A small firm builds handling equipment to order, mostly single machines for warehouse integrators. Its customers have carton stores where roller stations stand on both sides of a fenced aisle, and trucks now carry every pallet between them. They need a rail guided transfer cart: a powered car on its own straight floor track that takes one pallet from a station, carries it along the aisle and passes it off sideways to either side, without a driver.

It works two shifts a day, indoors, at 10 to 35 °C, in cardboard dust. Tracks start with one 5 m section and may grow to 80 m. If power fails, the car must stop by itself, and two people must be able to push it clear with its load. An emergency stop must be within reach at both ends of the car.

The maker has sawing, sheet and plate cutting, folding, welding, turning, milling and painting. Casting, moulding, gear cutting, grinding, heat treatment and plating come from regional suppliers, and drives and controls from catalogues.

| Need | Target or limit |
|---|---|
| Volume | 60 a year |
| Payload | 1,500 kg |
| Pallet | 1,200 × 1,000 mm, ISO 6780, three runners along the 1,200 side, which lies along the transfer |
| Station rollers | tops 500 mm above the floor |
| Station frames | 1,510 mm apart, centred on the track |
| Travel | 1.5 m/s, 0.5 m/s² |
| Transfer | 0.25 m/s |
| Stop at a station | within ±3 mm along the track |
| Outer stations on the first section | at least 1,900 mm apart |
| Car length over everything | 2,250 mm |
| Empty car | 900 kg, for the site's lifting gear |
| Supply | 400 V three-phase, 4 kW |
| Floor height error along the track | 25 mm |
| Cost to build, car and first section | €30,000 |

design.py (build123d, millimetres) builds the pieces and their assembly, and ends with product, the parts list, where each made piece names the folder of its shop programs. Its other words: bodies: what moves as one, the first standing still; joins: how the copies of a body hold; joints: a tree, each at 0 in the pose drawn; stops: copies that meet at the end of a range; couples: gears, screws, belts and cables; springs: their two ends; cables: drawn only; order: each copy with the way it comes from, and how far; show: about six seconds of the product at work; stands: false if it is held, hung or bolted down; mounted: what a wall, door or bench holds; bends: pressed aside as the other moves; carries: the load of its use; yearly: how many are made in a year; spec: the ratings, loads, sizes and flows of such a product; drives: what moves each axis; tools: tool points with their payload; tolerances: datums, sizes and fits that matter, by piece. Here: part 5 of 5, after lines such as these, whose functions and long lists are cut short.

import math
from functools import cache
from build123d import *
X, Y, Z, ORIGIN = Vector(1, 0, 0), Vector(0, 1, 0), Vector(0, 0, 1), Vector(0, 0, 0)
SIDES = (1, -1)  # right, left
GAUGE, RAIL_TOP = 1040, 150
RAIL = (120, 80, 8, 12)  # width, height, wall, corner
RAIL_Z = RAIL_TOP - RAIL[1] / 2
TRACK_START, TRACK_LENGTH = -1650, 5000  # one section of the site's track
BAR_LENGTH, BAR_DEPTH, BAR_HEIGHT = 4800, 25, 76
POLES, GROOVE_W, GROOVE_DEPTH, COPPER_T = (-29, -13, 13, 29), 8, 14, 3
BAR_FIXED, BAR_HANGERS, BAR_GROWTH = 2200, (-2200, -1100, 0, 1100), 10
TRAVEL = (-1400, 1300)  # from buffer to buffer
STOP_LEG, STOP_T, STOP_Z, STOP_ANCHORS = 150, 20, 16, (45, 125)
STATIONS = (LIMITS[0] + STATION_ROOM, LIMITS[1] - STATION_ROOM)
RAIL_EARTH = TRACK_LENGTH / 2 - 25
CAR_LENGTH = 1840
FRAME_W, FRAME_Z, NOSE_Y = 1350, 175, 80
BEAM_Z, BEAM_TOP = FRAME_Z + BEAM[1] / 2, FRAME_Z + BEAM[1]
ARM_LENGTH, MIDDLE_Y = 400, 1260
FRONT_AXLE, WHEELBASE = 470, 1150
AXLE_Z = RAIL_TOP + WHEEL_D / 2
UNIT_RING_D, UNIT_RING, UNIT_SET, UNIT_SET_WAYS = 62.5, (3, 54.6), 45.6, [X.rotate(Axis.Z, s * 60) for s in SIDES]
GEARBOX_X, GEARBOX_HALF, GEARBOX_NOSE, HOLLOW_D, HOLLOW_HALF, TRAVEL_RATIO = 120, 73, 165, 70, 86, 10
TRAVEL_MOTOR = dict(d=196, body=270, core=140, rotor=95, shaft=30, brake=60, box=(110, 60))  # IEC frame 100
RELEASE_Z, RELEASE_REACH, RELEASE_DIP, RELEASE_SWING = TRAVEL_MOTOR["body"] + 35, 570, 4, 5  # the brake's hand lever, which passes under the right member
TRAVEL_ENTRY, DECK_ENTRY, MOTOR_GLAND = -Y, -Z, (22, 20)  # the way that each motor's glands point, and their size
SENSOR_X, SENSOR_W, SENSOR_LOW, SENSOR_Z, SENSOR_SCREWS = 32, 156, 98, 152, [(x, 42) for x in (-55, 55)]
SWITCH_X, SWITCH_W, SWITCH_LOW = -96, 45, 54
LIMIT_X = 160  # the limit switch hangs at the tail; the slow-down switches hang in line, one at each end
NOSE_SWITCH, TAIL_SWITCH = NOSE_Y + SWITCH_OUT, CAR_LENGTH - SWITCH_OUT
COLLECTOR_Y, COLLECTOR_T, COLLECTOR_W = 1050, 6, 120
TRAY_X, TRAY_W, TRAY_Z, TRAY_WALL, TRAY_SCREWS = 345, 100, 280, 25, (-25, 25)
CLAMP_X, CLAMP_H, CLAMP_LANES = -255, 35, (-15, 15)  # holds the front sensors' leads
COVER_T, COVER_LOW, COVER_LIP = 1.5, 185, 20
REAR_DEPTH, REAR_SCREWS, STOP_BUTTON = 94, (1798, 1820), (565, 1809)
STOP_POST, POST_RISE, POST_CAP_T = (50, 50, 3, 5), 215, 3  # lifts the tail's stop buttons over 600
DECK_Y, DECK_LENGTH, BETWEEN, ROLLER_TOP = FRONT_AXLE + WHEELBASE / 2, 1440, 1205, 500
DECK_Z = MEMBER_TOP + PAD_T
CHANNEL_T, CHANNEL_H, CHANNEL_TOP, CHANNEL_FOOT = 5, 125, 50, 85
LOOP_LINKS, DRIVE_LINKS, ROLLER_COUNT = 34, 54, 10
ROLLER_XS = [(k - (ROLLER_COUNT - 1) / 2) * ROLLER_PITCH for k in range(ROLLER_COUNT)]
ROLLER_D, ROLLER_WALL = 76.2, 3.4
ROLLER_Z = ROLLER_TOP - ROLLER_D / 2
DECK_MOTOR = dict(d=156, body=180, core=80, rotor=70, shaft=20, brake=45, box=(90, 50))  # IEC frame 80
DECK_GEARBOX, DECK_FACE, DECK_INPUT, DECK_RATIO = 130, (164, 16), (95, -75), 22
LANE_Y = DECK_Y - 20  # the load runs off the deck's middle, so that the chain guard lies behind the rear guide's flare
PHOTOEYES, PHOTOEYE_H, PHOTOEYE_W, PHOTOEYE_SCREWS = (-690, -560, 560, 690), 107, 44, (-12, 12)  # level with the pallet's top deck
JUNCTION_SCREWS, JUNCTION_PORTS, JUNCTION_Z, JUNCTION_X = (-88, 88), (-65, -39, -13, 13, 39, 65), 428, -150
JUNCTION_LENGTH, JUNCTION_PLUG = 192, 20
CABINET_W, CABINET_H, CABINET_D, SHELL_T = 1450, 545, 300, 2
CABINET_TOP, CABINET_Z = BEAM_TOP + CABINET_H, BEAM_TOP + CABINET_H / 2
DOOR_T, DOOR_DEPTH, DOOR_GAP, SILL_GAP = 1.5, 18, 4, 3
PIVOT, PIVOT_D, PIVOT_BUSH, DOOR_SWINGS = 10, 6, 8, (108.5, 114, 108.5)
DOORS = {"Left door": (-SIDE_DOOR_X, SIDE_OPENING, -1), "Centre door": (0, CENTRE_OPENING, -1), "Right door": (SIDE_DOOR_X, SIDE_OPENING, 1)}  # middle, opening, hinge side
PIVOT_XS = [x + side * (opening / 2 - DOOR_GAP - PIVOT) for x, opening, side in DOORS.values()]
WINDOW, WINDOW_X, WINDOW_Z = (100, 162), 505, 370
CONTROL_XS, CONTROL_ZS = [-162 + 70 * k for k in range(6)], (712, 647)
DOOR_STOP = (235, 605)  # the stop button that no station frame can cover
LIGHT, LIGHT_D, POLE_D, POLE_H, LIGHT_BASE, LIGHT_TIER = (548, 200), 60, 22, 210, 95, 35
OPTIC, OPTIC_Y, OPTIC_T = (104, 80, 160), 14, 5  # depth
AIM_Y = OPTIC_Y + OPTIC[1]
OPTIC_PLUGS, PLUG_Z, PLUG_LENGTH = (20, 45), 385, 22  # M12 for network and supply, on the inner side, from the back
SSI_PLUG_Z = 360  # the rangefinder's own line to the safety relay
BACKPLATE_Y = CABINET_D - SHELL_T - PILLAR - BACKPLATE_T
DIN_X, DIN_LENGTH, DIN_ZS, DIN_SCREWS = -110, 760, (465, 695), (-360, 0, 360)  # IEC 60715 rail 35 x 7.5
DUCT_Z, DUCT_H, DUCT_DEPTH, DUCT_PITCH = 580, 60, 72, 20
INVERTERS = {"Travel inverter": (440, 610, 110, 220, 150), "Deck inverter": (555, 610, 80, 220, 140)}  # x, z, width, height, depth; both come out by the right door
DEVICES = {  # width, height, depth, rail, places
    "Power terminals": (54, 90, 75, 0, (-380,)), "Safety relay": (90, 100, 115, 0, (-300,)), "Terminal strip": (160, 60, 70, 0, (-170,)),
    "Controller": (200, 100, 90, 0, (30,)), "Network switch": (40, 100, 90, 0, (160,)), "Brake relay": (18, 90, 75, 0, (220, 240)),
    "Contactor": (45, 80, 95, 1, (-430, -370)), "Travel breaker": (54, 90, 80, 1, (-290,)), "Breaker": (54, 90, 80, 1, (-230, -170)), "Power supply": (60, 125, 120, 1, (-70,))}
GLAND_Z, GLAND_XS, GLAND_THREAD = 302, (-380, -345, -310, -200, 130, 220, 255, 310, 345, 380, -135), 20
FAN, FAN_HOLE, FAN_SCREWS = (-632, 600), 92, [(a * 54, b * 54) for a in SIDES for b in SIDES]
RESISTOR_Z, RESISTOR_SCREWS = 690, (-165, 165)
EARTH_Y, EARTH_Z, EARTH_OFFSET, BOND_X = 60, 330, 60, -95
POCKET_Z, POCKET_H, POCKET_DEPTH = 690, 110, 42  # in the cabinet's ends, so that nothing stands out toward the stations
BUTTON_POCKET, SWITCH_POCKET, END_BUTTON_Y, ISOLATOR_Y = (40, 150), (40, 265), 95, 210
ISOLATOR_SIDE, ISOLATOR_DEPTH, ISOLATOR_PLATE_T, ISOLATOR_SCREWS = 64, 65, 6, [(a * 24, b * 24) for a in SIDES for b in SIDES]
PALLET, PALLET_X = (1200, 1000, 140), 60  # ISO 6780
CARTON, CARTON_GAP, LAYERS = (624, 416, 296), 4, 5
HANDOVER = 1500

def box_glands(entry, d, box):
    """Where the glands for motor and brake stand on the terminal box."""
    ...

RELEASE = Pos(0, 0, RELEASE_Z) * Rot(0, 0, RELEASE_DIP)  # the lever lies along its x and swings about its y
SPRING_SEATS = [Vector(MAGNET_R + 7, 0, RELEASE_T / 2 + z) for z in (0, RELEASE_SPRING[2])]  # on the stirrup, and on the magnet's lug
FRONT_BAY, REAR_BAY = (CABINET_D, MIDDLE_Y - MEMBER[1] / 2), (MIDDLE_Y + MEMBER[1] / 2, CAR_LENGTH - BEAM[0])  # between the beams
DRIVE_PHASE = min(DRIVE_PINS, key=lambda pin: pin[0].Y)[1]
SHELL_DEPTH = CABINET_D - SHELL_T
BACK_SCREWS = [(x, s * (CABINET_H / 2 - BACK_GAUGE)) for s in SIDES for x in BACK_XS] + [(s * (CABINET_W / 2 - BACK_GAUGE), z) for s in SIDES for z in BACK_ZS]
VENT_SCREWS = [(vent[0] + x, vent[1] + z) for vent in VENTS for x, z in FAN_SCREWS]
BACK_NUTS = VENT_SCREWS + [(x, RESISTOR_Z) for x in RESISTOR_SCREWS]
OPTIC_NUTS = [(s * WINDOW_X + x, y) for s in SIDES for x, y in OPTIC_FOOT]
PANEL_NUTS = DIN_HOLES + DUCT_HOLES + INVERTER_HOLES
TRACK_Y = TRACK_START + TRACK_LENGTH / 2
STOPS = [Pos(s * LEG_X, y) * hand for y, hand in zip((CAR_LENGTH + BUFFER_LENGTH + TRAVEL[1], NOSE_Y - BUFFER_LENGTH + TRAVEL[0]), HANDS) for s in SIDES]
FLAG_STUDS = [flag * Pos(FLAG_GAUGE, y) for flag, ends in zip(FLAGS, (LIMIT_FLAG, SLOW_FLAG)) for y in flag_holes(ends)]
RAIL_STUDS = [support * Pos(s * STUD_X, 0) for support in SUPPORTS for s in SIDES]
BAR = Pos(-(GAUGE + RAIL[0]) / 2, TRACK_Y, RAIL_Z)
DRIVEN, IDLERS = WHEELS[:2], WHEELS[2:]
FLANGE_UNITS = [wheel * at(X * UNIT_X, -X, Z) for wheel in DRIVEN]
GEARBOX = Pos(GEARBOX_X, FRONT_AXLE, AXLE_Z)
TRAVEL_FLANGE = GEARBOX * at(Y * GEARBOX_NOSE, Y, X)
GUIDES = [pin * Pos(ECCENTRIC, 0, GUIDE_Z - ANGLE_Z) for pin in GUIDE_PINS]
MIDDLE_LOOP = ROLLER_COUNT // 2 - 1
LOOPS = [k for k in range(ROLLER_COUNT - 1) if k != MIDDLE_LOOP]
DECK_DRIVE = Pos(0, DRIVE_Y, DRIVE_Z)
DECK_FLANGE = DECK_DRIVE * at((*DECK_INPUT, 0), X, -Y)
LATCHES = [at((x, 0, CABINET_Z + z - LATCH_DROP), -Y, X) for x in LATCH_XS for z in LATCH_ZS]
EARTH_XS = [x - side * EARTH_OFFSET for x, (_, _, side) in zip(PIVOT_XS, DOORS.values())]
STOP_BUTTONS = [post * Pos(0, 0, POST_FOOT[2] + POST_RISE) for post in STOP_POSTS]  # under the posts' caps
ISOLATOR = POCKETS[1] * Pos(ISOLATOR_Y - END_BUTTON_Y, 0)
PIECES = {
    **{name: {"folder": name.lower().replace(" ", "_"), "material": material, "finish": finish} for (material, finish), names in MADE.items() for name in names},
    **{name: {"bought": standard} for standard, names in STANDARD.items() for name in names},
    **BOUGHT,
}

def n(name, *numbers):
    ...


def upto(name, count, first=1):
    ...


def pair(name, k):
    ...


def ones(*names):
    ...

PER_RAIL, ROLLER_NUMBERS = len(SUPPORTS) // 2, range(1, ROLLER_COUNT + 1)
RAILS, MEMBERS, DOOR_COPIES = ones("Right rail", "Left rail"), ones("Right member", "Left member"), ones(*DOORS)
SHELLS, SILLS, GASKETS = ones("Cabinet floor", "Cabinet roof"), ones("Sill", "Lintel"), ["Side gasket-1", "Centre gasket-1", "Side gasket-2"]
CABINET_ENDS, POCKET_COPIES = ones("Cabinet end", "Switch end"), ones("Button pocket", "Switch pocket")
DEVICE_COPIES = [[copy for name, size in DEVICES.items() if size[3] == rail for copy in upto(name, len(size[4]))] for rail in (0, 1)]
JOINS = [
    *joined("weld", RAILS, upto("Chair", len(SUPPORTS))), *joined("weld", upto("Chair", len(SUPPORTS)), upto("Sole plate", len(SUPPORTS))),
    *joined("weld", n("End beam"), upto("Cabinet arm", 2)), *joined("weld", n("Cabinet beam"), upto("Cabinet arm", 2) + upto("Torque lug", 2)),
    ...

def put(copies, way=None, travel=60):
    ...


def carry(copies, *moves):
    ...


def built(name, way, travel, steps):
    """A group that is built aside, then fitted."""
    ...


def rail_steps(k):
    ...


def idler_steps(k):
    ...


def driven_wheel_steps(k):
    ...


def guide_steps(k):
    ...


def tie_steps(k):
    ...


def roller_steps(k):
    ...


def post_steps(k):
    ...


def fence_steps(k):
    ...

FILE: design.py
def door_steps(k):
    fittings = [put(upto("Pilot lamp", 6) + upto("Push button", 5) + n("Key switch") + n("Emergency stop button", 5), -Y), put(upto("Control nut", 12) + n("Button nut", 5), Y)] if k == 2 else [put(n(name, (k + 1) // 2), Y) for name in ("Window seal", "Window pane")]
    latches = pair("Latch", k) + pair("Latch lever", k)
    return built(f"door {k}", -Y, 100, [put([DOOR_COPIES[k - 1]]), put(pair("Hinge knuckle", k), Y), put(n("Earth stud", k), Y), put(n("Earth nut", k), Y),
                                        put(latches[::2], -Y), put(latches[1::2], -Y), put(pair("Latch nut", k), Y), *fittings])


def optic_steps(k, device):
    head = [put(n("Aiming plate", k)), put(ones(device, f"{device} lens"), -Y), put(upto("Optic screw", 4, 4 * k - 3), Y)]
    steps = [put(n("Optic bracket", k)), put(upto("Aiming spring", 3, 3 * k - 2), -Y), *built(f"optic head {k}", -Y, 60, head), put(upto("Aiming screw", 3, 3 * k - 2), -Y, 120)]
    return [{"group": f"optic {k}", "steps": steps}, carry([f"@optic {k}"], Z * 40, Y * 350)]


TRAVEL_PARTS = ones(*[f"Travel {part}" for part in ("gearbox", "output", "motor", "stator", "rotor", "brake", "cowl", "encoder")], "Brake release", "Release spring")
DECK_PARTS = ones(*[f"Deck {part}" for part in ("gearbox", "output", "motor", "stator", "rotor", "brake", "cowl")])
SPROCKET_WAY = X.rotate(Axis.Y, -DRIVE_PHASE)
OUT_OF_BACK = Y * 350

CHASSIS_STEPS = [
    put(n("End beam")), put(upto("Cabinet arm", 2), Y), put(n("Cabinet beam"), Z, 100), put(upto("Torque lug", 2), Y), put(MEMBERS, Z), put(n("Middle beam") + n("End beam", 2), -Z),
    put(n("Backing bar", 1, 3), X, 340), put(n("Backing bar", 2, 4), -X, 340), put(upto("Leg", 4), -Z), put(upto("Foot", 4), -Z), put(upto("Wheel pad", 4), Z, 130), put(upto("Deck pad", 4), Z),
    put(n("Member plug", 1, 2), -Y, 250), put(n("Member plug", 3, 4), Y), put(n("Member plug", 5) + n("Beam plug", 1, 3), X), put(n("Member plug", 6) + n("Beam plug", 2, 4), -X),
    carry(n("Beam plug", 5, 6), Y * 30, Z * -250), put(upto("Lifting eye", 4), Z), carry(n("Earth screw", 3), Y * 30, Z * 200)]

GEAR_STEPS = [
    *built("drive axle", -Z, 300, [
        put(n("Drive axle")), put(n("Gearbox key"), Z), put(TRAVEL_PARTS, X, 560),
        *built("torque arm", -X, 640, [put(n("Torque arm")), put(n("Rubber bush"), X)]), put(upto("Arm screw", 4), -X, 640),
        put(n("Set collar", 1), X, 380), put(n("Set collar", 2), -X, 620), put(upto("Collar screw", 2), Z, 120), *driven_wheel_steps(1), *driven_wheel_steps(2)]),
    *idler_steps(1), *idler_steps(2),
    *[carry(pair("Bracket shim", 2 * k + j), Y * (-40 * side * SIDES[k % 2]), Z * 200) for k in range(4) for j, side in enumerate(SIDES, 1)],
    *[carry(upto("Bracket screw", 4, 4 * k + 1) + pair("Bracket dowel", k + 1), X * (-200 * SIDES[k % 2])) for k in range(4)],
    *[put(n("Ring set screw", 2 * k + j + 1), (unit * Pos(way)).position - unit.position, 120) for k, unit in enumerate(FLANGE_UNITS) for j, way in enumerate(UNIT_SET_WAYS)],
    carry(n("Torque bolt"), X * 80, Z * -150), carry(n("Torque nut"), X * -40, Z * -150),
    put(n("Guide angle", 1, 2), -Y), put(n("Guide angle", 3, 4), Y), put(upto("Angle screw", 4), -Y, 100), put(upto("Angle screw", 4, 5), Y, 100),
    *[step for k in range(1, 5) for step in guide_steps(k)], put(upto("Guide nut", 4), Z, 80),
    put(upto("Sensor bracket", 2) + upto("Switch bracket", 3), -Z, 200), put(upto("Sensor screw", 10), -Z, 160),
    put(n("Obstacle sensor", 1), -Y, 160), put(n("Obstacle sensor", 2), Y, 160), carry(n("Sensor nut", 1), Y * 80, Z * -150), carry(n("Sensor nut", 2), Y * -80, Z * -150),
    put(n("Limit switch") + upto("Slow-down switch", 2), -Z, 100), put(upto("Sensor nut", 3, 3), Z, 350),
    put(n("Collector plate"), -X), put(upto("Plate screw", 4), -X), put(n("Collector"), -Z, 150), put(upto("Collector screw", 2), -X), put(n("Cable clamp"), -Z, 160), put(n("Clamp screw"), -Z, 160),
    put(upto("Cable tray", 2) + n("Rear tray"), Z, 200), carry(upto("Tray screw", 6), Y * 30, Z * -150), carry(upto("Tray screw", 6, 7), Y * -30, Z * -150),
    put(n("Junction box", 2), Z, 150), put(n("Junction screw", 3, 4), Z, 150)]

DECK_STEPS = [
    put(n("Deck channel")), *tie_steps(1), *tie_steps(2), *tie_steps(3), put(upto("Tie screw", 6), Z, 150), put(upto("Tie plug", 3), -Y), put(upto("Tie plug", 3, 4), Y),
    put(n("Motor plate"), -Z), put(upto("Hanger screw", 4), -Z, 200), carry(DECK_PARTS, Y * -100, Z * -200), put(n("Motor screw", 2, 4), Y, 180),
    put(n("Sprocket key"), SPROCKET_WAY, 40), put(n("Drive sprocket"), Y, 160), put(n("Sprocket screw"), SPROCKET_WAY, 40), put(n("Tension nut"), Z, 200), put(n("Tension screw"), Z, 200),
    put(n("Chain shield"), Z, 220), put(upto("Guard screw", 4, 3), Z, 150), *[step for k in ROLLER_NUMBERS for step in roller_steps(k)],
    put(upto("Shaft screw with thread lock", ROLLER_COUNT), -Y, 110),
    put(n("Chain channel"), Y, 110), put(upto("Roller screw with thread lock", ROLLER_COUNT), Y, 110), put(upto("Tie screw", 6, 7), Z, 150),
    {"put": upto("Chain loop", len(LOOPS)) + n("Drive chain"), "in_place": "opened"}, put(n("Motor screw", 1, 3), Y, 180),
    carry(n("Sprocket guard"), Z * -50, Y * 160), put(upto("Guard screw", 2), -Z, 250), put(n("Chain guard"), Z, 150), *fence_steps(1), *fence_steps(2), put(upto("Photoeye bracket", 4), Z),
    put(upto("Fence screw", 12) + upto("Photoeye screw", 8), Z, 130), carry(upto("Fence nut", 6), Z * -20, Y * -100), carry(upto("Fence nut", 6, 7), Z * -20, Y * 100),
    carry(upto("Photoeye", 4), Y * 80, Z * 60), put(upto("Sensor nut", 4, 6), -Y, 100), put(n("Junction box"), -Y, 100), put(n("Junction screw", 1, 2), -Y, 100)]

PANEL_STEPS = [
    put(n("Cabinet back")), put(upto("Gland", len(GLAND_XS)) + ones("Filter fan", "Exit filter", "Braking resistor"), Y), put(upto("Gland nut", len(GLAND_XS)) + n("Earth bolt"), -Y),
    put(upto("Fan screw", len(VENT_SCREWS)) + upto("Resistor screw", 2) + n("Earth nut", 7), Y, 80), put(upto("Back nut", len(BACK_NUTS)), -Y),
    put(upto("Pillar", 6), -Y), put(upto("Pillar screw", 6), Y, 80), *built("backplate", -Y, 60, [put(n("Backplate")), put(upto("Clinch nut", len(PANEL_NUTS)), Y)]), put(upto("Backplate screw", 6), -Y),
    put(upto("Mounting rail", 2) + ones("Wiring duct", *INVERTERS), -Y), put(upto("Panel screw", len(PANEL_NUTS)), -Y, 180),
    put(DEVICE_COPIES[0] + DEVICE_COPIES[1], -Y, 180)]

CABINET_STEPS = [
    put(n("Cabinet floor")), put(upto("Flange nut", 4, 5), -Y), put(upto("Floor nut", len(OPTIC_NUTS)), -Z), put(upto("Weld nut", 6) + upto("Earth stud", 3, 4), Z), put(n("Sill"), Z),
    *[step for k, side in enumerate(SIDES, 1) for step in built(f"end {k}", X * side, 60, [put([CABINET_ENDS[k - 1]]), put(pair("Flange nut", k + 4), -Y), put([POCKET_COPIES[k - 1]], X * -side)])],
    put(upto("Jamb", 2) + upto("Mullion", 2), Z, CABINET_H), put(n("Lintel"), Z), *built("roof", Z, 60, [put(n("Cabinet roof")), put(upto("Flange nut", 4), -Y)]),
    carry(upto("Hinge bush", 3), Z * 20, Y * -60), carry(upto("Top bush", 3), Z * -20, Y * -60), put(GASKETS, -Y), carry(upto("Earth nut", 3, 4), Z * 40, OUT_OF_BACK),
    *door_steps(1), *door_steps(2), *door_steps(3),
    *[carry([f"Hinge pin-{k + 1}"], Z * (40 * SIDES[k % 2]), X * (30 if k < 4 else -30), OUT_OF_BACK) for k in range(6)],
    put(upto("Latch cam", 6), Y, 350), put(upto("Cam screw", 6), Y, 350),
    put(upto("Roof eye", 2), Z), carry(upto("Roof plate", 2), Z * -40, OUT_OF_BACK), carry(upto("Eye nut", 2), Z * -40, OUT_OF_BACK),
    put(ones("Light pole", "Light base", "Green light", "Amber light", "Red light", "Light cap"), Z), carry(n("Pole nut"), Z * -40, OUT_OF_BACK),
    *[step for k, side in enumerate(SIDES, 3) for step in (put(n("Emergency stop button", k), X * side, 110), carry(n("Button nut", k), X * (-60 * side), OUT_OF_BACK))],
    carry(n("Isolator"), X * 30, OUT_OF_BACK), put(ones("Isolator plate", "Isolator handle"), -X, 80), put(upto("Isolator screw", 4), -X, 80),
    *optic_steps(1, "Rangefinder"), *optic_steps(2, "Data link"), carry(upto("Optic foot screw", len(OPTIC_NUTS)), Z * 40, OUT_OF_BACK),
    *built("panel", Y, 220, PANEL_STEPS), put(upto("Back screw", len(BACK_SCREWS)), Y, 80)]

CAR_STEPS = [
    *CHASSIS_STEPS, *GEAR_STEPS, *built("deck", Z, 400, DECK_STEPS), put(upto("Deck screw with thread lock", 8), Z, 250), *built("cabinet", Z, 450, CABINET_STEPS), put(upto("Cabinet screw", 6), -Z, 250),
    put(upto("Cover post", 5), X, 80), put(upto("Cover post", 5, 6), -X, 80), put(n("Right cover"), X, 80), put(n("Left cover"), -X, 80), put(upto("Cover screw", 5), X), put(upto("Cover screw", 5, 6), -X),
    put(n("Rear cover"), Z, 150), *post_steps(1), *post_steps(2), put(upto("Post screw", 4), Z, 200)]

RAIL_ANCHORS, FLAG_ANCHORS, STOP_ANCHOR_COPIES = upto("Rail anchor", len(RAIL_STUDS)), upto("Flag anchor", len(FLAG_STUDS)), upto("Stop anchor", 8)
ORDER = [
    put(RAIL_ANCHORS), put(upto("Levelling nut", len(RAIL_STUDS)), Z), *rail_steps(1), *rail_steps(2), put(upto("Anchor nut", len(RAIL_STUDS)), Z, 150),
    put(n("Conductor bar") + upto("Conductor", len(POLES)), -X), put(n("Bar screw") + upto("Bar shoulder screw", len(BAR_HANGERS)), -X),
    put(FLAG_ANCHORS, Z, 160), put(upto("Flag nut", len(FLAG_STUDS)), Z, 160), put(ones("Limit flag", "Slow flag"), Z, 160), put(upto("Flag nut", len(FLAG_STUDS), len(FLAG_STUDS) + 1), Z, 160),
    *built("car", -Y, CAR_LENGTH + 150 - TRACK_START, CAR_STEPS),
    put(n("Bar cap"), -X), put(n("Bar screw", 2), -X), put(n("Rail plug", 1, 2), Y), put(n("Rail plug", 3, 4), -Y),
    put(STOP_ANCHOR_COPIES, Z, 160), put(upto("Stop nut", 8), Z, 160), put(upto("End stop", 4), Z, 160),
    put(upto("Stop nut", 8, 9), Z, 160), put(upto("Buffer", 2), -Y, 100), put(upto("Buffer", 2, 3), Y, 100),
    put(n("Pallet"), X, HANDOVER), *[put(upto("Carton", 5, 5 * k + 1), Z, 700) for k in range(LAYERS)]]


# Bodies and joints

def copies_in(steps):
    return [copy for step in steps for copy in (copies_in(step["steps"]) if "steps" in step else step["put"]) if not copy.startswith("@")]


def hinge(name, point, axis, on="car", **more):
    return {"name": name, "type": "hinge", "on": on, "moves": name, "at": list(point), "axis": list(axis), **more}


def chain_couple(follower, driver, wheel, belt):
    return {"follows": f"roller {follower}", "drive": driver, "between": [f"Sprocket head-{follower}", wheel], "belt": belt}


DOOR_NAMES = [name.lower() for name in DOORS]
MOVING = {
    "drive axle": [*ones("Drive axle", "Gearbox key", "Travel output"), *n("Tyre", 1, 2), *upto("Ring set screw", 4),
                   *[copy for name in ("Drive hub", "Locking assembly", "Flange bearing ring", "Set collar", "Collar screw") for copy in upto(name, 2)]],
    "travel rotor": n("Travel rotor"),
    "brake release": n("Brake release"),
    "isolator": n("Isolator handle"),
    **{f"idler {k}": n("Idler hub", k) + n("Tyre", k + 2) + pair("Idler bearing outer", k) for k in (1, 2)},
    **{f"guide roller {k}": n("Guide hub", k) + n("Guide tyre", k) + pair("Guide bearing outer", k) for k in range(1, 5)},
    "transfer": ones("Deck output", "Sprocket key", "Drive sprocket", "Sprocket screw"),
    "deck rotor": n("Deck rotor"),
    **{f"roller {k}": n("Roller tube", k) + n("Sprocket head", k) + n("Plain head", k) + pair("Roller bearing outer", k) for k in ROLLER_NUMBERS},
    **{f"latch {k}": n("Latch lever", k) + n("Latch cam", k) + n("Cam screw", k) for k in range(1, 7)},
    **{name: [copy for copy in copies_in(door_steps(k)) if "lever" not in copy] + pair("Hinge pin", k) for k, name in enumerate(DOOR_NAMES, 1)},
    "pallet": n("Pallet") + upto("Carton", 5 * LAYERS),
}
CAR = [copy for copy in copies_in(CAR_STEPS) if not any(copy in body for body in MOVING.values())]

JOINTS = [
    {"name": "travel", "type": "slide", "on": "track", "moves": "car", "at": [0, DECK_Y, RAIL_TOP], "axis": list(Y), "range": list(TRAVEL)},
    hinge("drive axle", GEARBOX.position, X), hinge("travel rotor", TRAVEL_FLANGE.position, Y),
    *[hinge(f"idler {k}", wheel.position, X) for k, wheel in enumerate(IDLERS, 1)],
    *[hinge(f"guide roller {k}", guide.position, Z) for k, guide in enumerate(GUIDES, 1)],
    hinge("transfer", DECK_DRIVE.position, Y), hinge("deck rotor", DECK_FLANGE.position, X),
    *[hinge(f"roller {k}", (x, DECK_Y, ROLLER_Z), Y) for k, x in enumerate(ROLLER_XS, 1)],
    # The load only lies on the rollers, which carry it by friction between the pallet guides, onto a station's rollers
    {"name": "pallet", "type": "slide", "on": "car", "moves": "pallet", "at": [PALLET_X, LANE_Y, ROLLER_TOP], "axis": list(X), "range": [-HANDOVER - PALLET_X, HANDOVER - PALLET_X], "comes_out": True, "lifts_off": True},
    *[hinge(name, (x, PIVOT, CABINET_Z), Z * side, range=[0, DOOR_SWINGS[k - 1]], after={f"latch {2 * k - 1}": 90, f"latch {2 * k}": 90})
      for k, (name, x, (_, _, side)) in enumerate(zip(DOOR_NAMES, PIVOT_XS, DOORS.values()), 1)],
    *[hinge(f"latch {k + 1}", latch.position, Y, on=DOOR_NAMES[k // 2], range=[0, 90], holds_by=[f"Latch-{k + 1}", f"Latch lever-{k + 1}"]) for k, latch in enumerate(LATCHES)],
    hinge("isolator", ISOLATOR.position, -X, range=[0, 90], holds_by=ones("Isolator plate", "Isolator handle")),
    hinge("brake release", (TRAVEL_FLANGE * RELEASE).position, Z.rotate(Axis.Y, RELEASE_DIP), range=[0, RELEASE_SWING], holds_by="hand"),
]

COUPLES = [
    {"follows": "drive axle", "drive": "travel", "friction": True, "between": ["Tyre-1", "Right rail-1"]},
    *[{"follows": f"idler {k}", "drive": "travel", "friction": True, "between": [f"Tyre-{k + 2}", RAILS[k - 1]]} for k in (1, 2)],
    {"follows": "travel rotor", "drive": "drive axle", "ratio": TRAVEL_RATIO, "between": ["Travel rotor-1", "Travel output-1"], "unit": True},
    {"follows": "deck rotor", "drive": "transfer", "ratio": DECK_RATIO, "between": ["Deck rotor-1", "Deck output-1"], "unit": True},
    *[chain_couple(k, "transfer", "Drive sprocket-1", "Drive chain-1") for k in (MIDDLE_LOOP + 1, MIDDLE_LOOP + 2)],
    *[chain_couple(k + 1, f"roller {k + 2}", f"Sprocket head-{k + 2}", f"Chain loop-{k + 1}") for k in reversed(range(MIDDLE_LOOP))],
    *[chain_couple(k + 2, f"roller {k + 1}", f"Sprocket head-{k + 1}", f"Chain loop-{k}") for k in range(MIDDLE_LOOP + 1, ROLLER_COUNT - 1)],
]


# Cables

def bends(d, corners, body="car"):
    """The points and directions of a run, each corner rounded at 3.3 diameters."""
    corners = [Vector(*c) for c in corners]
    ways = [(b - a).normalized() for a, b in zip(corners, corners[1:])]
    points = [(corners[0], ways[0])]
    for corner, before, after in zip(corners[1:], ways, ways[1:]):
        lead = 3.3 * d * math.tan(math.radians(before.get_angle(after)) / 2)
        points += [(corner - before * lead, before), (corner + after * lead, after)]
    return [[body, list(point), list(way)] for point, way in points + [(corners[-1], ways[-1])]]


def cable(d, finish, *corners, body="car"):
    return {"d": d, "finish": finish, "through": bends(d, corners, body)}


def terminal(name, x, lane, top):
    _, height, _, rail, _ = DEVICES[name]
    return x, BACKPLATE_Y - lane, DIN_ZS[rail] + (height if top else -height) / 2


def ducted(name, x, lane, level=0):
    """From a device's terminal into the duct."""
    return [terminal(name, x, lane, DEVICES[name][3] == 0), (x, BACKPLATE_Y - lane, DUCT_Z + level)]


def wire(finish, a, xa, b, xb, lane, level=0):
    start, end = ducted(a, xa, lane, level), ducted(b, xb, lane, level)[::-1]
    return cable(5, finish, *(start[:1] + end[1:] if xa == xb else start + end))


def over_top(name, x, lane, level, riser, high, onto):
    y, top = BACKPLATE_Y - lane, INVERTERS["Travel inverter"][1] + INVERTERS["Travel inverter"][3] / 2
    return *ducted(name, x, lane, level), (riser, y, DUCT_Z + level), (riser, y, high), (onto, y, high), (onto, y, top)


def entering(k, end):
    """From a terminal's underside down and out through gland k."""
    x, (to, y, z) = GLAND_XS[k], end
    return [end, *([(to, y, z - 45)] if to != x else []), (x, y, GLAND_Z)]


def in_tray(k, d, lane=None):
    x = GLAND_XS[k]
    return (x, CABINET_D + 70, GLAND_Z), (lane or x, CABINET_D + 140, TRAY_Z + COVER_T + d / 2 + 0.5)


def lying(x, y, d):
    return x, y, TRAY_Z + COVER_T + d / 2 + 0.5


def drive_terminal(x, lane):
    return x, BACKPLATE_Y - lane, INVERTERS["Travel inverter"][1] - INVERTERS["Travel inverter"][3] / 2


def motor_gland(flange, motor, entry, k, straight=60):
    """The last straight of a cable into a motor's terminal box: gland 0 is the motor's, 1 the brake's."""
    foot = box_glands(entry, motor["d"], motor["box"])[k]
    return [(flange * Pos(foot + entry * (MOTOR_GLAND[1] + out))).position for out in (straight, 0)]


def to_travel_motor(k, d, gland, lane, turn):
    """From cabinet gland k into the right tray, which carries it over the axle, then in a slack bow down to the terminal box."""
    above, end = motor_gland(TRAVEL_FLANGE, TRAVEL_MOTOR, TRAVEL_ENTRY, gland, 3.6 * d)
    return (GLAND_XS[k], turn, GLAND_Z), (lane, turn + 30, TRAY_Z + TRAY_WALL + 2 * d), lying(lane, FRONT_AXLE, d), lying(lane, above.Y - 110, d), (lane, above.Y, above.Z), above, end


def port(k):
    x = JUNCTION_X + JUNCTION_PORTS[k]
    return (x, MIDDLE_Y, 330), (x, MIDDLE_Y, BEAM_TOP + 38)


def from_nose(k, start, lane):
    """A front sensor's lead goes back through the clamp and along the left tray."""
    rise = CLAMP_X + CLAMP_LANES[k]
    return cable(5, SIGNAL, *start, (rise, *start[-1][1:]), (rise, 560, SENSOR_Z), (rise, 560, 320), (lane, 630, 320), lying(lane, 700, 5), lying(lane, 1080, 5), (lane, 1150, 330), *port(k))


def from_tail(k, start, rise, lane):
    """A rear sensor's lead goes forward along the rear tray, wide of the drive chain."""
    _, y, z = start[-1]
    return cable(5, SIGNAL, *start, (rise, y, z), (rise, y, 320), (lane, y - 70, 320), lying(lane, 1590, 5), lying(lane, 1440, 5), (lane, 1370, 330), *port(k))


def tail_switch(x, z):
    return [(x, TAIL_SWITCH, SWITCH_LOW + SENSOR_TAIL), (x, TAIL_SWITCH, z)]


def to_optic(finish, device, x, side, plug):
    y = AIM_Y - OPTIC_PLUGS[plug]
    return cable(6, finish, terminal(device, x, 50, False), (x, BACKPLATE_Y - 50, PLUG_Z), (x, y, PLUG_Z), (side * (WINDOW_X - OPTIC[0] / 2 - PLUG_LENGTH), y, PLUG_Z))


def from_relay(x, lane, z):
    return terminal("Safety relay", x, lane, False), (x, BACKPLATE_Y - lane, z)


def door_lead(door, d, finish, fixed, moving):
    return {"d": d, "finish": finish, "through": bends(d, fixed) + bends(d, moving, door)}


POWER, MOTOR, SIGNAL, CONTROL, NETWORK, EARTH, SAFETY = "black rubber", "#e07b1a plastic", "#4a4d52 plastic", "#2b4fa0 plastic", "#7a4fa0 plastic", "#a9bf2a plastic", "#e3c21c plastic"
RAIL_LUG, FEED_Y, CROSSING = ((GAUGE - RAIL[0]) / 2 - 4, TRACK_Y + RAIL_EARTH), TRACK_Y + BAR_LENGTH / 2 + 45, STOPS[0].position.Y + sum(STOP_ANCHORS) / 2
SENSOR_TAIL, EYE_Z, WEB_FACE = 68, DECK_Z + CHANNEL_H + PHOTOEYE_H, DECK_Y - BETWEEN / 2
ENCODER_Y = FRONT_AXLE + GEARBOX_NOSE + TRAVEL_MOTOR["body"] + TRAVEL_MOTOR["brake"] + 66
BUTTON_TAIL, CONTROL_TAIL = STOP_BUTTONS[0].position.Z + POST_CAP_T - 48, 45
POCKET_X = CABINET_W / 2 - POCKET_DEPTH
END_BUTTON_TAIL, ISOLATOR_BACK = POCKET_X - 48, SHELL_T + ISOLATOR_DEPTH - POCKET_X
TRUNK_PLUG = JUNCTION_LENGTH / 2 + JUNCTION_PLUG

# Rails of the supply
#   400 V, 3 phases and earth, 16 A: conductor bar, collector, 4G2.5 cable, isolator in the cabinet's left end, power terminals.
#   400 V drives: power terminals, two contactors in series, then a breaker for each inverter and its brake relay: 16 A for travel, 6 A for the deck.
#   24 V, 10 A: power terminals, 6 A breaker, power supply, fused terminal strip.
# Loads and inputs
#   Travel motor, 6.4 A rated and 12 A peak: travel inverter, shielded 4G2.5. The braking resistor: the same inverter.
#   Deck motor, 1.6 A rated and 3 A peak: deck inverter, shielded 4G1.5. Each brake: its relay, switched by the controller.
#   Speed, in two independent channels: the motor's encoder and the rangefinder's SSI line each have a cable of their own to the safety relay,
#     which passes the encoder's pulses on to the travel inverter.
#   Safety relay: it switches both inverters' torque off and drops both contactors, so that drives and brakes lose their supply,
#     when one of the five stop buttons is pressed (two channels in series), or the resistor's thermal switch opens,
#     or a speed channel fails, or the two differ by 0.1 m/s, or the limit switch doesn't see its flag,
#     or either channel reads over 0.4 m/s while the slow-down switch at the leading end doesn't see its flag. A lost or low flag so stops the car.
#   Key switch: two channels to the safety relay, in an 8-core lead that also serves the stop button on the door. While it is held it bridges the limit switch alone, for 0.1 m/s toward an end of the car
#     whose slow-down switch sees its flag: beyond a limit, that is only away from the buffers.
#   Rangefinder, data link and inverters: network switch. Lamps and buttons: door loom to the controller. Stack light, fan and both optics' 24 V: terminal strip.
#   Earth: the supply cable's fourth core, by the earth terminals of isolator and power terminals to the terminal strip; from there to the cabinet's studs and on to each door,
#   and to the back's bolt and on to the chassis. The feed box's earth bonds both rails.
CABLES = [
    cable(12, POWER, (-660, 200, POCKET_Z - ISOLATOR_SIDE / 2), (-660, 200, GLAND_Z), (GLAND_XS[0], 200, GLAND_Z), *in_tray(0, 12), lying(-380, 860, 12), (-380, 950, 325), (-470, COLLECTOR_Y, 325), (-470, COLLECTOR_Y, 210),
          (9 - FRAME_W / 2, COLLECTOR_Y, 210), (9 - FRAME_W / 2, COLLECTOR_Y, RAIL_Z + BAR_HEIGHT / 2 + 16)),
    cable(8, POWER, *ducted("Power terminals", -400, 45, 14), (-580, BACKPLATE_Y - 45, DUCT_Z + 14), (-580, BACKPLATE_Y - 45, POCKET_Z), (ISOLATOR_BACK, BACKPLATE_Y - 45, POCKET_Z)),
    wire(POWER, "Power terminals", -380, "Contactor", -380, 15), wire(POWER, "Contactor", -360, "Contactor", -440, 25), wire(POWER, "Contactor", -420, "Travel breaker", -300, 35), wire(POWER, "Contactor", -420, "Breaker", -240, 45),
    wire(POWER, "Power terminals", -360, "Breaker", -180, 55, -7), wire(POWER, "Breaker", -160, "Power supply", -80, 15, 7),
    cable(5, POWER, *over_top("Travel breaker", -280, 62, 7, 300, 745, 420)), cable(5, POWER, *over_top("Breaker", -220, 55, 7, 290, 755, 545)),
    wire(POWER, "Travel breaker", -280, "Brake relay", 220, 25), wire(POWER, "Breaker", -220, "Brake relay", 240, 35),
    wire(CONTROL, "Power supply", -60, "Terminal strip", -100, 45), wire(CONTROL, "Terminal strip", -120, "Controller", -40, 15, -7), wire(CONTROL, "Terminal strip", -240, "Safety relay", -280, 15, -7),
    wire(CONTROL, "Terminal strip", -140, "Network switch", 160, 55, -7), wire(CONTROL, "Safety relay", -320, "Contactor", -420, 62, 7), wire(CONTROL, "Safety relay", -300, "Contactor", -360, 15, 7),
    wire(CONTROL, "Controller", 100, "Brake relay", 220, 15, -7), wire(CONTROL, "Controller", 80, "Brake relay", 240, 45, -7), wire(NETWORK, "Controller", 120, "Network switch", 160, 35, -7),
    cable(5, NETWORK, *over_top("Network switch", 160, 45, 7, 310, 745, 460)), cable(5, NETWORK, *over_top("Network switch", 160, 62, 0, 320, 765, 570)),
    cable(5, SAFETY, *over_top("Safety relay", -320, 25, 14, 330, 745, 400)), cable(5, SAFETY, *over_top("Safety relay", -300, 35, 14, 340, 755, 530)),
    cable(5, NETWORK, *over_top("Safety relay", -280, 45, 14, 350, 765, 480)), wire(SAFETY, "Terminal strip", -220, "Safety relay", -280, 55, 14),
    cable(5, CONTROL, *ducted("Terminal strip", -220, 62, -7), (FAN[0], BACKPLATE_Y - 62, DUCT_Z - 7), (FAN[0], BACKPLATE_Y - 62, FAN[1] + 10), (FAN[0], CABINET_D - 45, FAN[1] + 10)),
    cable(5, CONTROL, *ducted("Terminal strip", -160, 62, -7), (282, BACKPLATE_Y - 62, DUCT_Z - 7), (282, LIGHT[1], 755), (*LIGHT, 755), (*LIGHT, CABINET_TOP + POLE_H + 24)),
    to_optic(NETWORK, "Network switch", 168, 1, 0), to_optic(NETWORK, "Network switch", 152, -1, 0), to_optic(CONTROL, "Terminal strip", -105, 1, 1), to_optic(CONTROL, "Terminal strip", -125, -1, 1),

    cable(12, MOTOR, *entering(6, drive_terminal(425, 80)), *to_travel_motor(6, 12, 0, 321, 350)),
    cable(7, POWER, *entering(5, terminal("Brake relay", 220, 40, False)), *to_travel_motor(5, 7, 1, 305, 380)),
    cable(7, NETWORK, *from_relay(-265, 12, 380), (GLAND_XS[7], BACKPLATE_Y - 12, 380), (GLAND_XS[7], BACKPLATE_Y - 12, GLAND_Z), *in_tray(7, 7, 334), lying(334, 880, 7), (334, 950, 320),
          (245, ENCODER_Y, 320), (245, ENCODER_Y, AXLE_Z), (GEARBOX_X + 50, ENCODER_Y, AXLE_Z)),
    cable(6, SAFETY, *from_relay(-320, 50, SSI_PLUG_Z), (-320, AIM_Y - OPTIC_PLUGS[0], SSI_PLUG_Z), (WINDOW_X - OPTIC[0] / 2 - PLUG_LENGTH, AIM_Y - OPTIC_PLUGS[0], SSI_PLUG_Z)),
    cable(7, POWER, *entering(4, drive_terminal(400, 110)), (GLAND_XS[4], CABINET_D + 48, GLAND_Z), (GLAND_XS[4], CABINET_D + 48, RESISTOR_Z - 54)),
    cable(7, SAFETY, *entering(10, terminal("Safety relay", -285, 25, False)), (GLAND_XS[10], CABINET_D + 48, GLAND_Z), (GLAND_XS[10], CABINET_D + 48, RESISTOR_Z - 54)),
    cable(10, MOTOR, *entering(9, drive_terminal(545, 48)), *in_tray(9, 10), lying(380, 1300, 10), lying(65, 1330, 10), *motor_gland(DECK_FLANGE, DECK_MOTOR, DECK_ENTRY, 0)),
    cable(7, POWER, *entering(8, terminal("Brake relay", 240, 25, False)), *in_tray(8, 7), lying(345, 1260, 7), lying(40, 1290, 7), (40, 1355, 270), *motor_gland(DECK_FLANGE, DECK_MOTOR, DECK_ENTRY, 1)),

    cable(7, SAFETY, *entering(1, terminal("Safety relay", -305, 40, False)), *in_tray(1, 7), lying(-345, STOP_BUTTON[1], 7), lying(-STOP_BUTTON[0] - 4, STOP_BUTTON[1], 7), (-STOP_BUTTON[0] - 4, STOP_BUTTON[1], BUTTON_TAIL)),
    cable(7, SAFETY, *[(x, STOP_BUTTON[1], z) for x, z in ((4 - STOP_BUTTON[0], BUTTON_TAIL), (4 - STOP_BUTTON[0], BEAM_TOP + 4), (STOP_BUTTON[0], BEAM_TOP + 4), (STOP_BUTTON[0], BUTTON_TAIL))]),
    cable(7, SAFETY, *ducted("Safety relay", -320, 62, 16), (-560, BACKPLATE_Y - 62, DUCT_Z + 16), (-560, END_BUTTON_Y, DUCT_Z + 16),
          (-560, END_BUTTON_Y, POCKET_Z - 4), (-END_BUTTON_TAIL, END_BUTTON_Y, POCKET_Z - 4)),
    cable(7, SAFETY, *[(s * (END_BUTTON_TAIL - x), END_BUTTON_Y, z) for s in SIDES for x, z in [(0, POCKET_Z + 4), (25, POCKET_Z + 4), (25, CABINET_TOP - 22)][::s]]),
    cable(8, SIGNAL, *entering(2, terminal("Terminal strip", -235, 40, False)), *in_tray(2, 8), lying(-310, FRONT_BAY[1] + 15, 8), (-310, MIDDLE_Y, BEAM_TOP + 9), (JUNCTION_X - TRUNK_PLUG, MIDDLE_Y, BEAM_TOP + 9)),
    from_nose(0, [(SENSOR_X, NOSE_Y + SENSOR_TAIL, SENSOR_Z), (SENSOR_X, 180, SENSOR_Z)], -332),
    from_nose(1, [(SWITCH_X, NOSE_SWITCH, SWITCH_LOW + SENSOR_TAIL), (SWITCH_X, NOSE_SWITCH, SENSOR_Z)], -322),
    from_tail(2, [(SENSOR_X, CAR_LENGTH - SENSOR_TAIL, SENSOR_Z), (SENSOR_X, 1745, SENSOR_Z)], -285, -335),
    from_tail(3, tail_switch(SWITCH_X, SENSOR_Z - 12), -255, -326), from_tail(4, tail_switch(LIMIT_X, SENSOR_Z), -225, -317),
    cable(8, SIGNAL, *entering(3, terminal("Terminal strip", -200, 40, False)), (GLAND_XS[3], 352, GLAND_Z), (GLAND_XS[3], 352, JUNCTION_Z), (GLAND_XS[3], WEB_FACE - 14, JUNCTION_Z), (-TRUNK_PLUG, WEB_FACE - 14, JUNCTION_Z)),
    *[cable(5, SIGNAL, (x, WEB_FACE - 43, JUNCTION_Z), (x, lane, JUNCTION_Z), (eye, lane, 470), (eye, 355, EYE_Z), (eye, WEB_FACE - SENSOR_TAIL, EYE_Z))
      for x, eye, lane in zip([JUNCTION_PORTS[k] for k in (2, 1, 4, 3)], PHOTOEYES, (372, 380, 380, 372))],

    door_lead("centre door", 8, SIGNAL, [terminal("Controller", 0, 40, False), (0, BACKPLATE_Y - 40, 370), (0, 110, 370), (-295, 110, 370), (-295, 70, 440)],
              [(-300, 50, 600), (-300, 50, CONTROL_ZS[1]), (-240, 80, CONTROL_ZS[1]), (CONTROL_XS[0], 80, CONTROL_ZS[1]), (CONTROL_XS[0], CONTROL_TAIL, CONTROL_ZS[1])]),
    door_lead("centre door", 5, SAFETY, [*from_relay(-275, 45, 382), (-275, 125, 382), (-280, 75, 440)],
              [(-285, 50, 580), (-285, 50, CONTROL_ZS[1] - 30), (-240, 80, CONTROL_ZS[1] - 30), (CONTROL_XS[-1], 80, CONTROL_ZS[1] - 30), (CONTROL_XS[-1], 65, CONTROL_ZS[1]), (CONTROL_XS[-1], CONTROL_TAIL, CONTROL_ZS[1])]),
    *[cable(4, CONTROL, (a + 5, CONTROL_TAIL, z), (a + 5, CONTROL_TAIL + 16, z), (b - 5, CONTROL_TAIL + 16, z), (b - 5, CONTROL_TAIL, z), body="centre door")
      for z, xs in zip(CONTROL_ZS, (CONTROL_XS, CONTROL_XS[:-1])) for a, b in zip(xs, xs[1:])],
    cable(4, CONTROL, *[(CONTROL_XS[0], y, z) for y, z in ((CONTROL_TAIL, CONTROL_ZS[1] + 6), (CONTROL_TAIL + 16, CONTROL_ZS[1] + 6), (CONTROL_TAIL + 16, CONTROL_ZS[0]), (CONTROL_TAIL, CONTROL_ZS[0]))], body="centre door"),
    cable(4, SAFETY, (CONTROL_XS[-1] + 7, CONTROL_TAIL, CONTROL_ZS[1] - 3), (CONTROL_XS[-1] + 7, CONTROL_TAIL + 18, CONTROL_ZS[1] - 3),
          (DOOR_STOP[0], CONTROL_TAIL + 18, DOOR_STOP[1]), (DOOR_STOP[0], 48, DOOR_STOP[1]), body="centre door"),
    *[door_lead(door, 4, EARTH, [(x, EARTH_Y, BEAM_TOP + 16), (x, EARTH_Y, BEAM_TOP + 36), (x, EARTH_Y + 40, EARTH_Z - 10)], [(x, 45, EARTH_Z), (x, DOOR_T + 14, EARTH_Z)]) for door, x in zip(DOOR_NAMES, EARTH_XS)],
    cable(4, EARTH, terminal("Power terminals", -360, 60, False), (-360, BACKPLATE_Y - 60, 395), (-175, BACKPLATE_Y - 60, 395), terminal("Terminal strip", -175, 60, False)),
    cable(4, EARTH, terminal("Terminal strip", -150, 55, False), (-150, BACKPLATE_Y - 55, 300), (EARTH_XS[1] + 2, EARTH_Y + 30, 300), (EARTH_XS[1] + 2, EARTH_Y, BEAM_TOP + 16)),
    cable(4, EARTH, terminal("Terminal strip", BOND_X, 25, False), (BOND_X, BACKPLATE_Y - 25, GLAND_Z), (BOND_X, SHELL_DEPTH - 4, GLAND_Z)),
    cable(4, EARTH, *[(BOND_X, CABINET_D + y, z) for y, z in ((14, GLAND_Z), (40, GLAND_Z), (40, BEAM_Z), (4, BEAM_Z))]),
    cable(4, EARTH, (BAR.position.X - 30, FEED_Y, RAIL_Z - BAR_HEIGHT / 2), (BAR.position.X - 30, FEED_Y, 40), *[(x - RAIL_LUG[0], RAIL_LUG[1] + 2.5, z) for x, z in ((30, 40), (30, RAIL_Z), (0, RAIL_Z))], body="track"),
    cable(4, EARTH, *[(s * (RAIL_LUG[0] - x), y, z) for s in SIDES for x, y, z in [(0, RAIL_LUG[1] - 2.5, RAIL_Z), (55, RAIL_LUG[1] - 2.5, RAIL_Z), (55, CROSSING, 3)][::s]], body="track"),
]


def roll_to(x, seconds):
    return {"move": {"pallet": x - PALLET_X, "transfer": (x - PALLET_X) * 360 / (math.pi * ROLLER_D)}, "seconds": seconds}


product = {
    "name": "Rail guided pallet shuttle",
    "yearly": 60,
    "pieces": PIECES,
    "bodies": {"track": RAILS, "car": CAR, **MOVING},
    "joins": JOINS,
    "joints": JOINTS,
    "stops": [{"joint": "travel", "at": TRAVEL[0], "between": ["Leg-1", "Buffer-3"]}, {"joint": "travel", "at": TRAVEL[1], "between": ["Leg-3", "Buffer-1"]},
              {"joint": "brake release", "at": 0, "between": ones("Brake release", "Travel brake")},
              *[{"joint": name, "at": swing, "between": [door, post]} for name, swing, door, post in zip(DOOR_NAMES, DOOR_SWINGS, DOOR_COPIES, ["Switch end-1", "Mullion-2", "Cabinet end-1"])]],
    "couples": COUPLES,
    "springs": [{"copy": "Release spring-1", **{end: [body, list((TRAVEL_FLANGE * RELEASE * Pos(seat)).position)] for end, body, seat in zip(("from", "to"), ("brake release", "car"), SPRING_SEATS)}}],
    "bends": [[seal, door] for seal, door in zip(GASKETS, DOOR_COPIES)],
    "drives": [{"joint": "travel", "by": ["Travel stator-1", "Travel rotor-1"], "rated": 1900, "peak": 3400, "speed": 1500, "brake": True},
               {"joint": "transfer", "by": ["Deck stator-1", "Deck rotor-1"], "rated": 75, "peak": 135, "speed": 376, "brake": True}],
    "tools": [{"on": "Pallet-1", "at": [PALLET_X, LANE_Y, ROLLER_TOP + PALLET[2]], "payload_kg": 1500}],
    "carries": [{"on": upto("Roller tube", 8, 2), "newtons": 14700}],
    "cables": CABLES,
    "tolerances": {"together": [["Wheel pad", "Drive plate"], ["Wheel pad", "Idler plate"]]},
    "order": ORDER,
    "show": [roll_to(0, 0.5), {"light": True, "seconds": 0.3}, {"move": {"travel": STATIONS[1]}, "seconds": 1.5}, roll_to(-550, 1.2), roll_to(0, 1.2),
             {"move": {"travel": STATIONS[0]}, "seconds": 2.2}, roll_to(550, 1.2)],
    "stands": False,
    # The aisle's fence, the stations, the rangefinder's reflector and the data link's partner belong to the site and are left out
    "mounted": RAIL_ANCHORS + FLAG_ANCHORS + STOP_ANCHOR_COPIES,
    # The mass is an estimate: 600 kg for the empty car and 320 kg for the section of track.
    "spec": {"grams": 920000, "volts": 400, "watts": 4000,
             "loads": [{"on": "Roller tube-5", "newtons": 3430, "way": [0, 0, -1]}, {"on": "Guide tyre-1", "newtons": 1800, "way": [1, 0, 0]}, {"on": "Buffer-1", "newtons": 8300, "way": [0, 1, 0]},
                       {"on": "Entry flare-1", "newtons": 1830, "way": [0, -1, 0]}]},
}
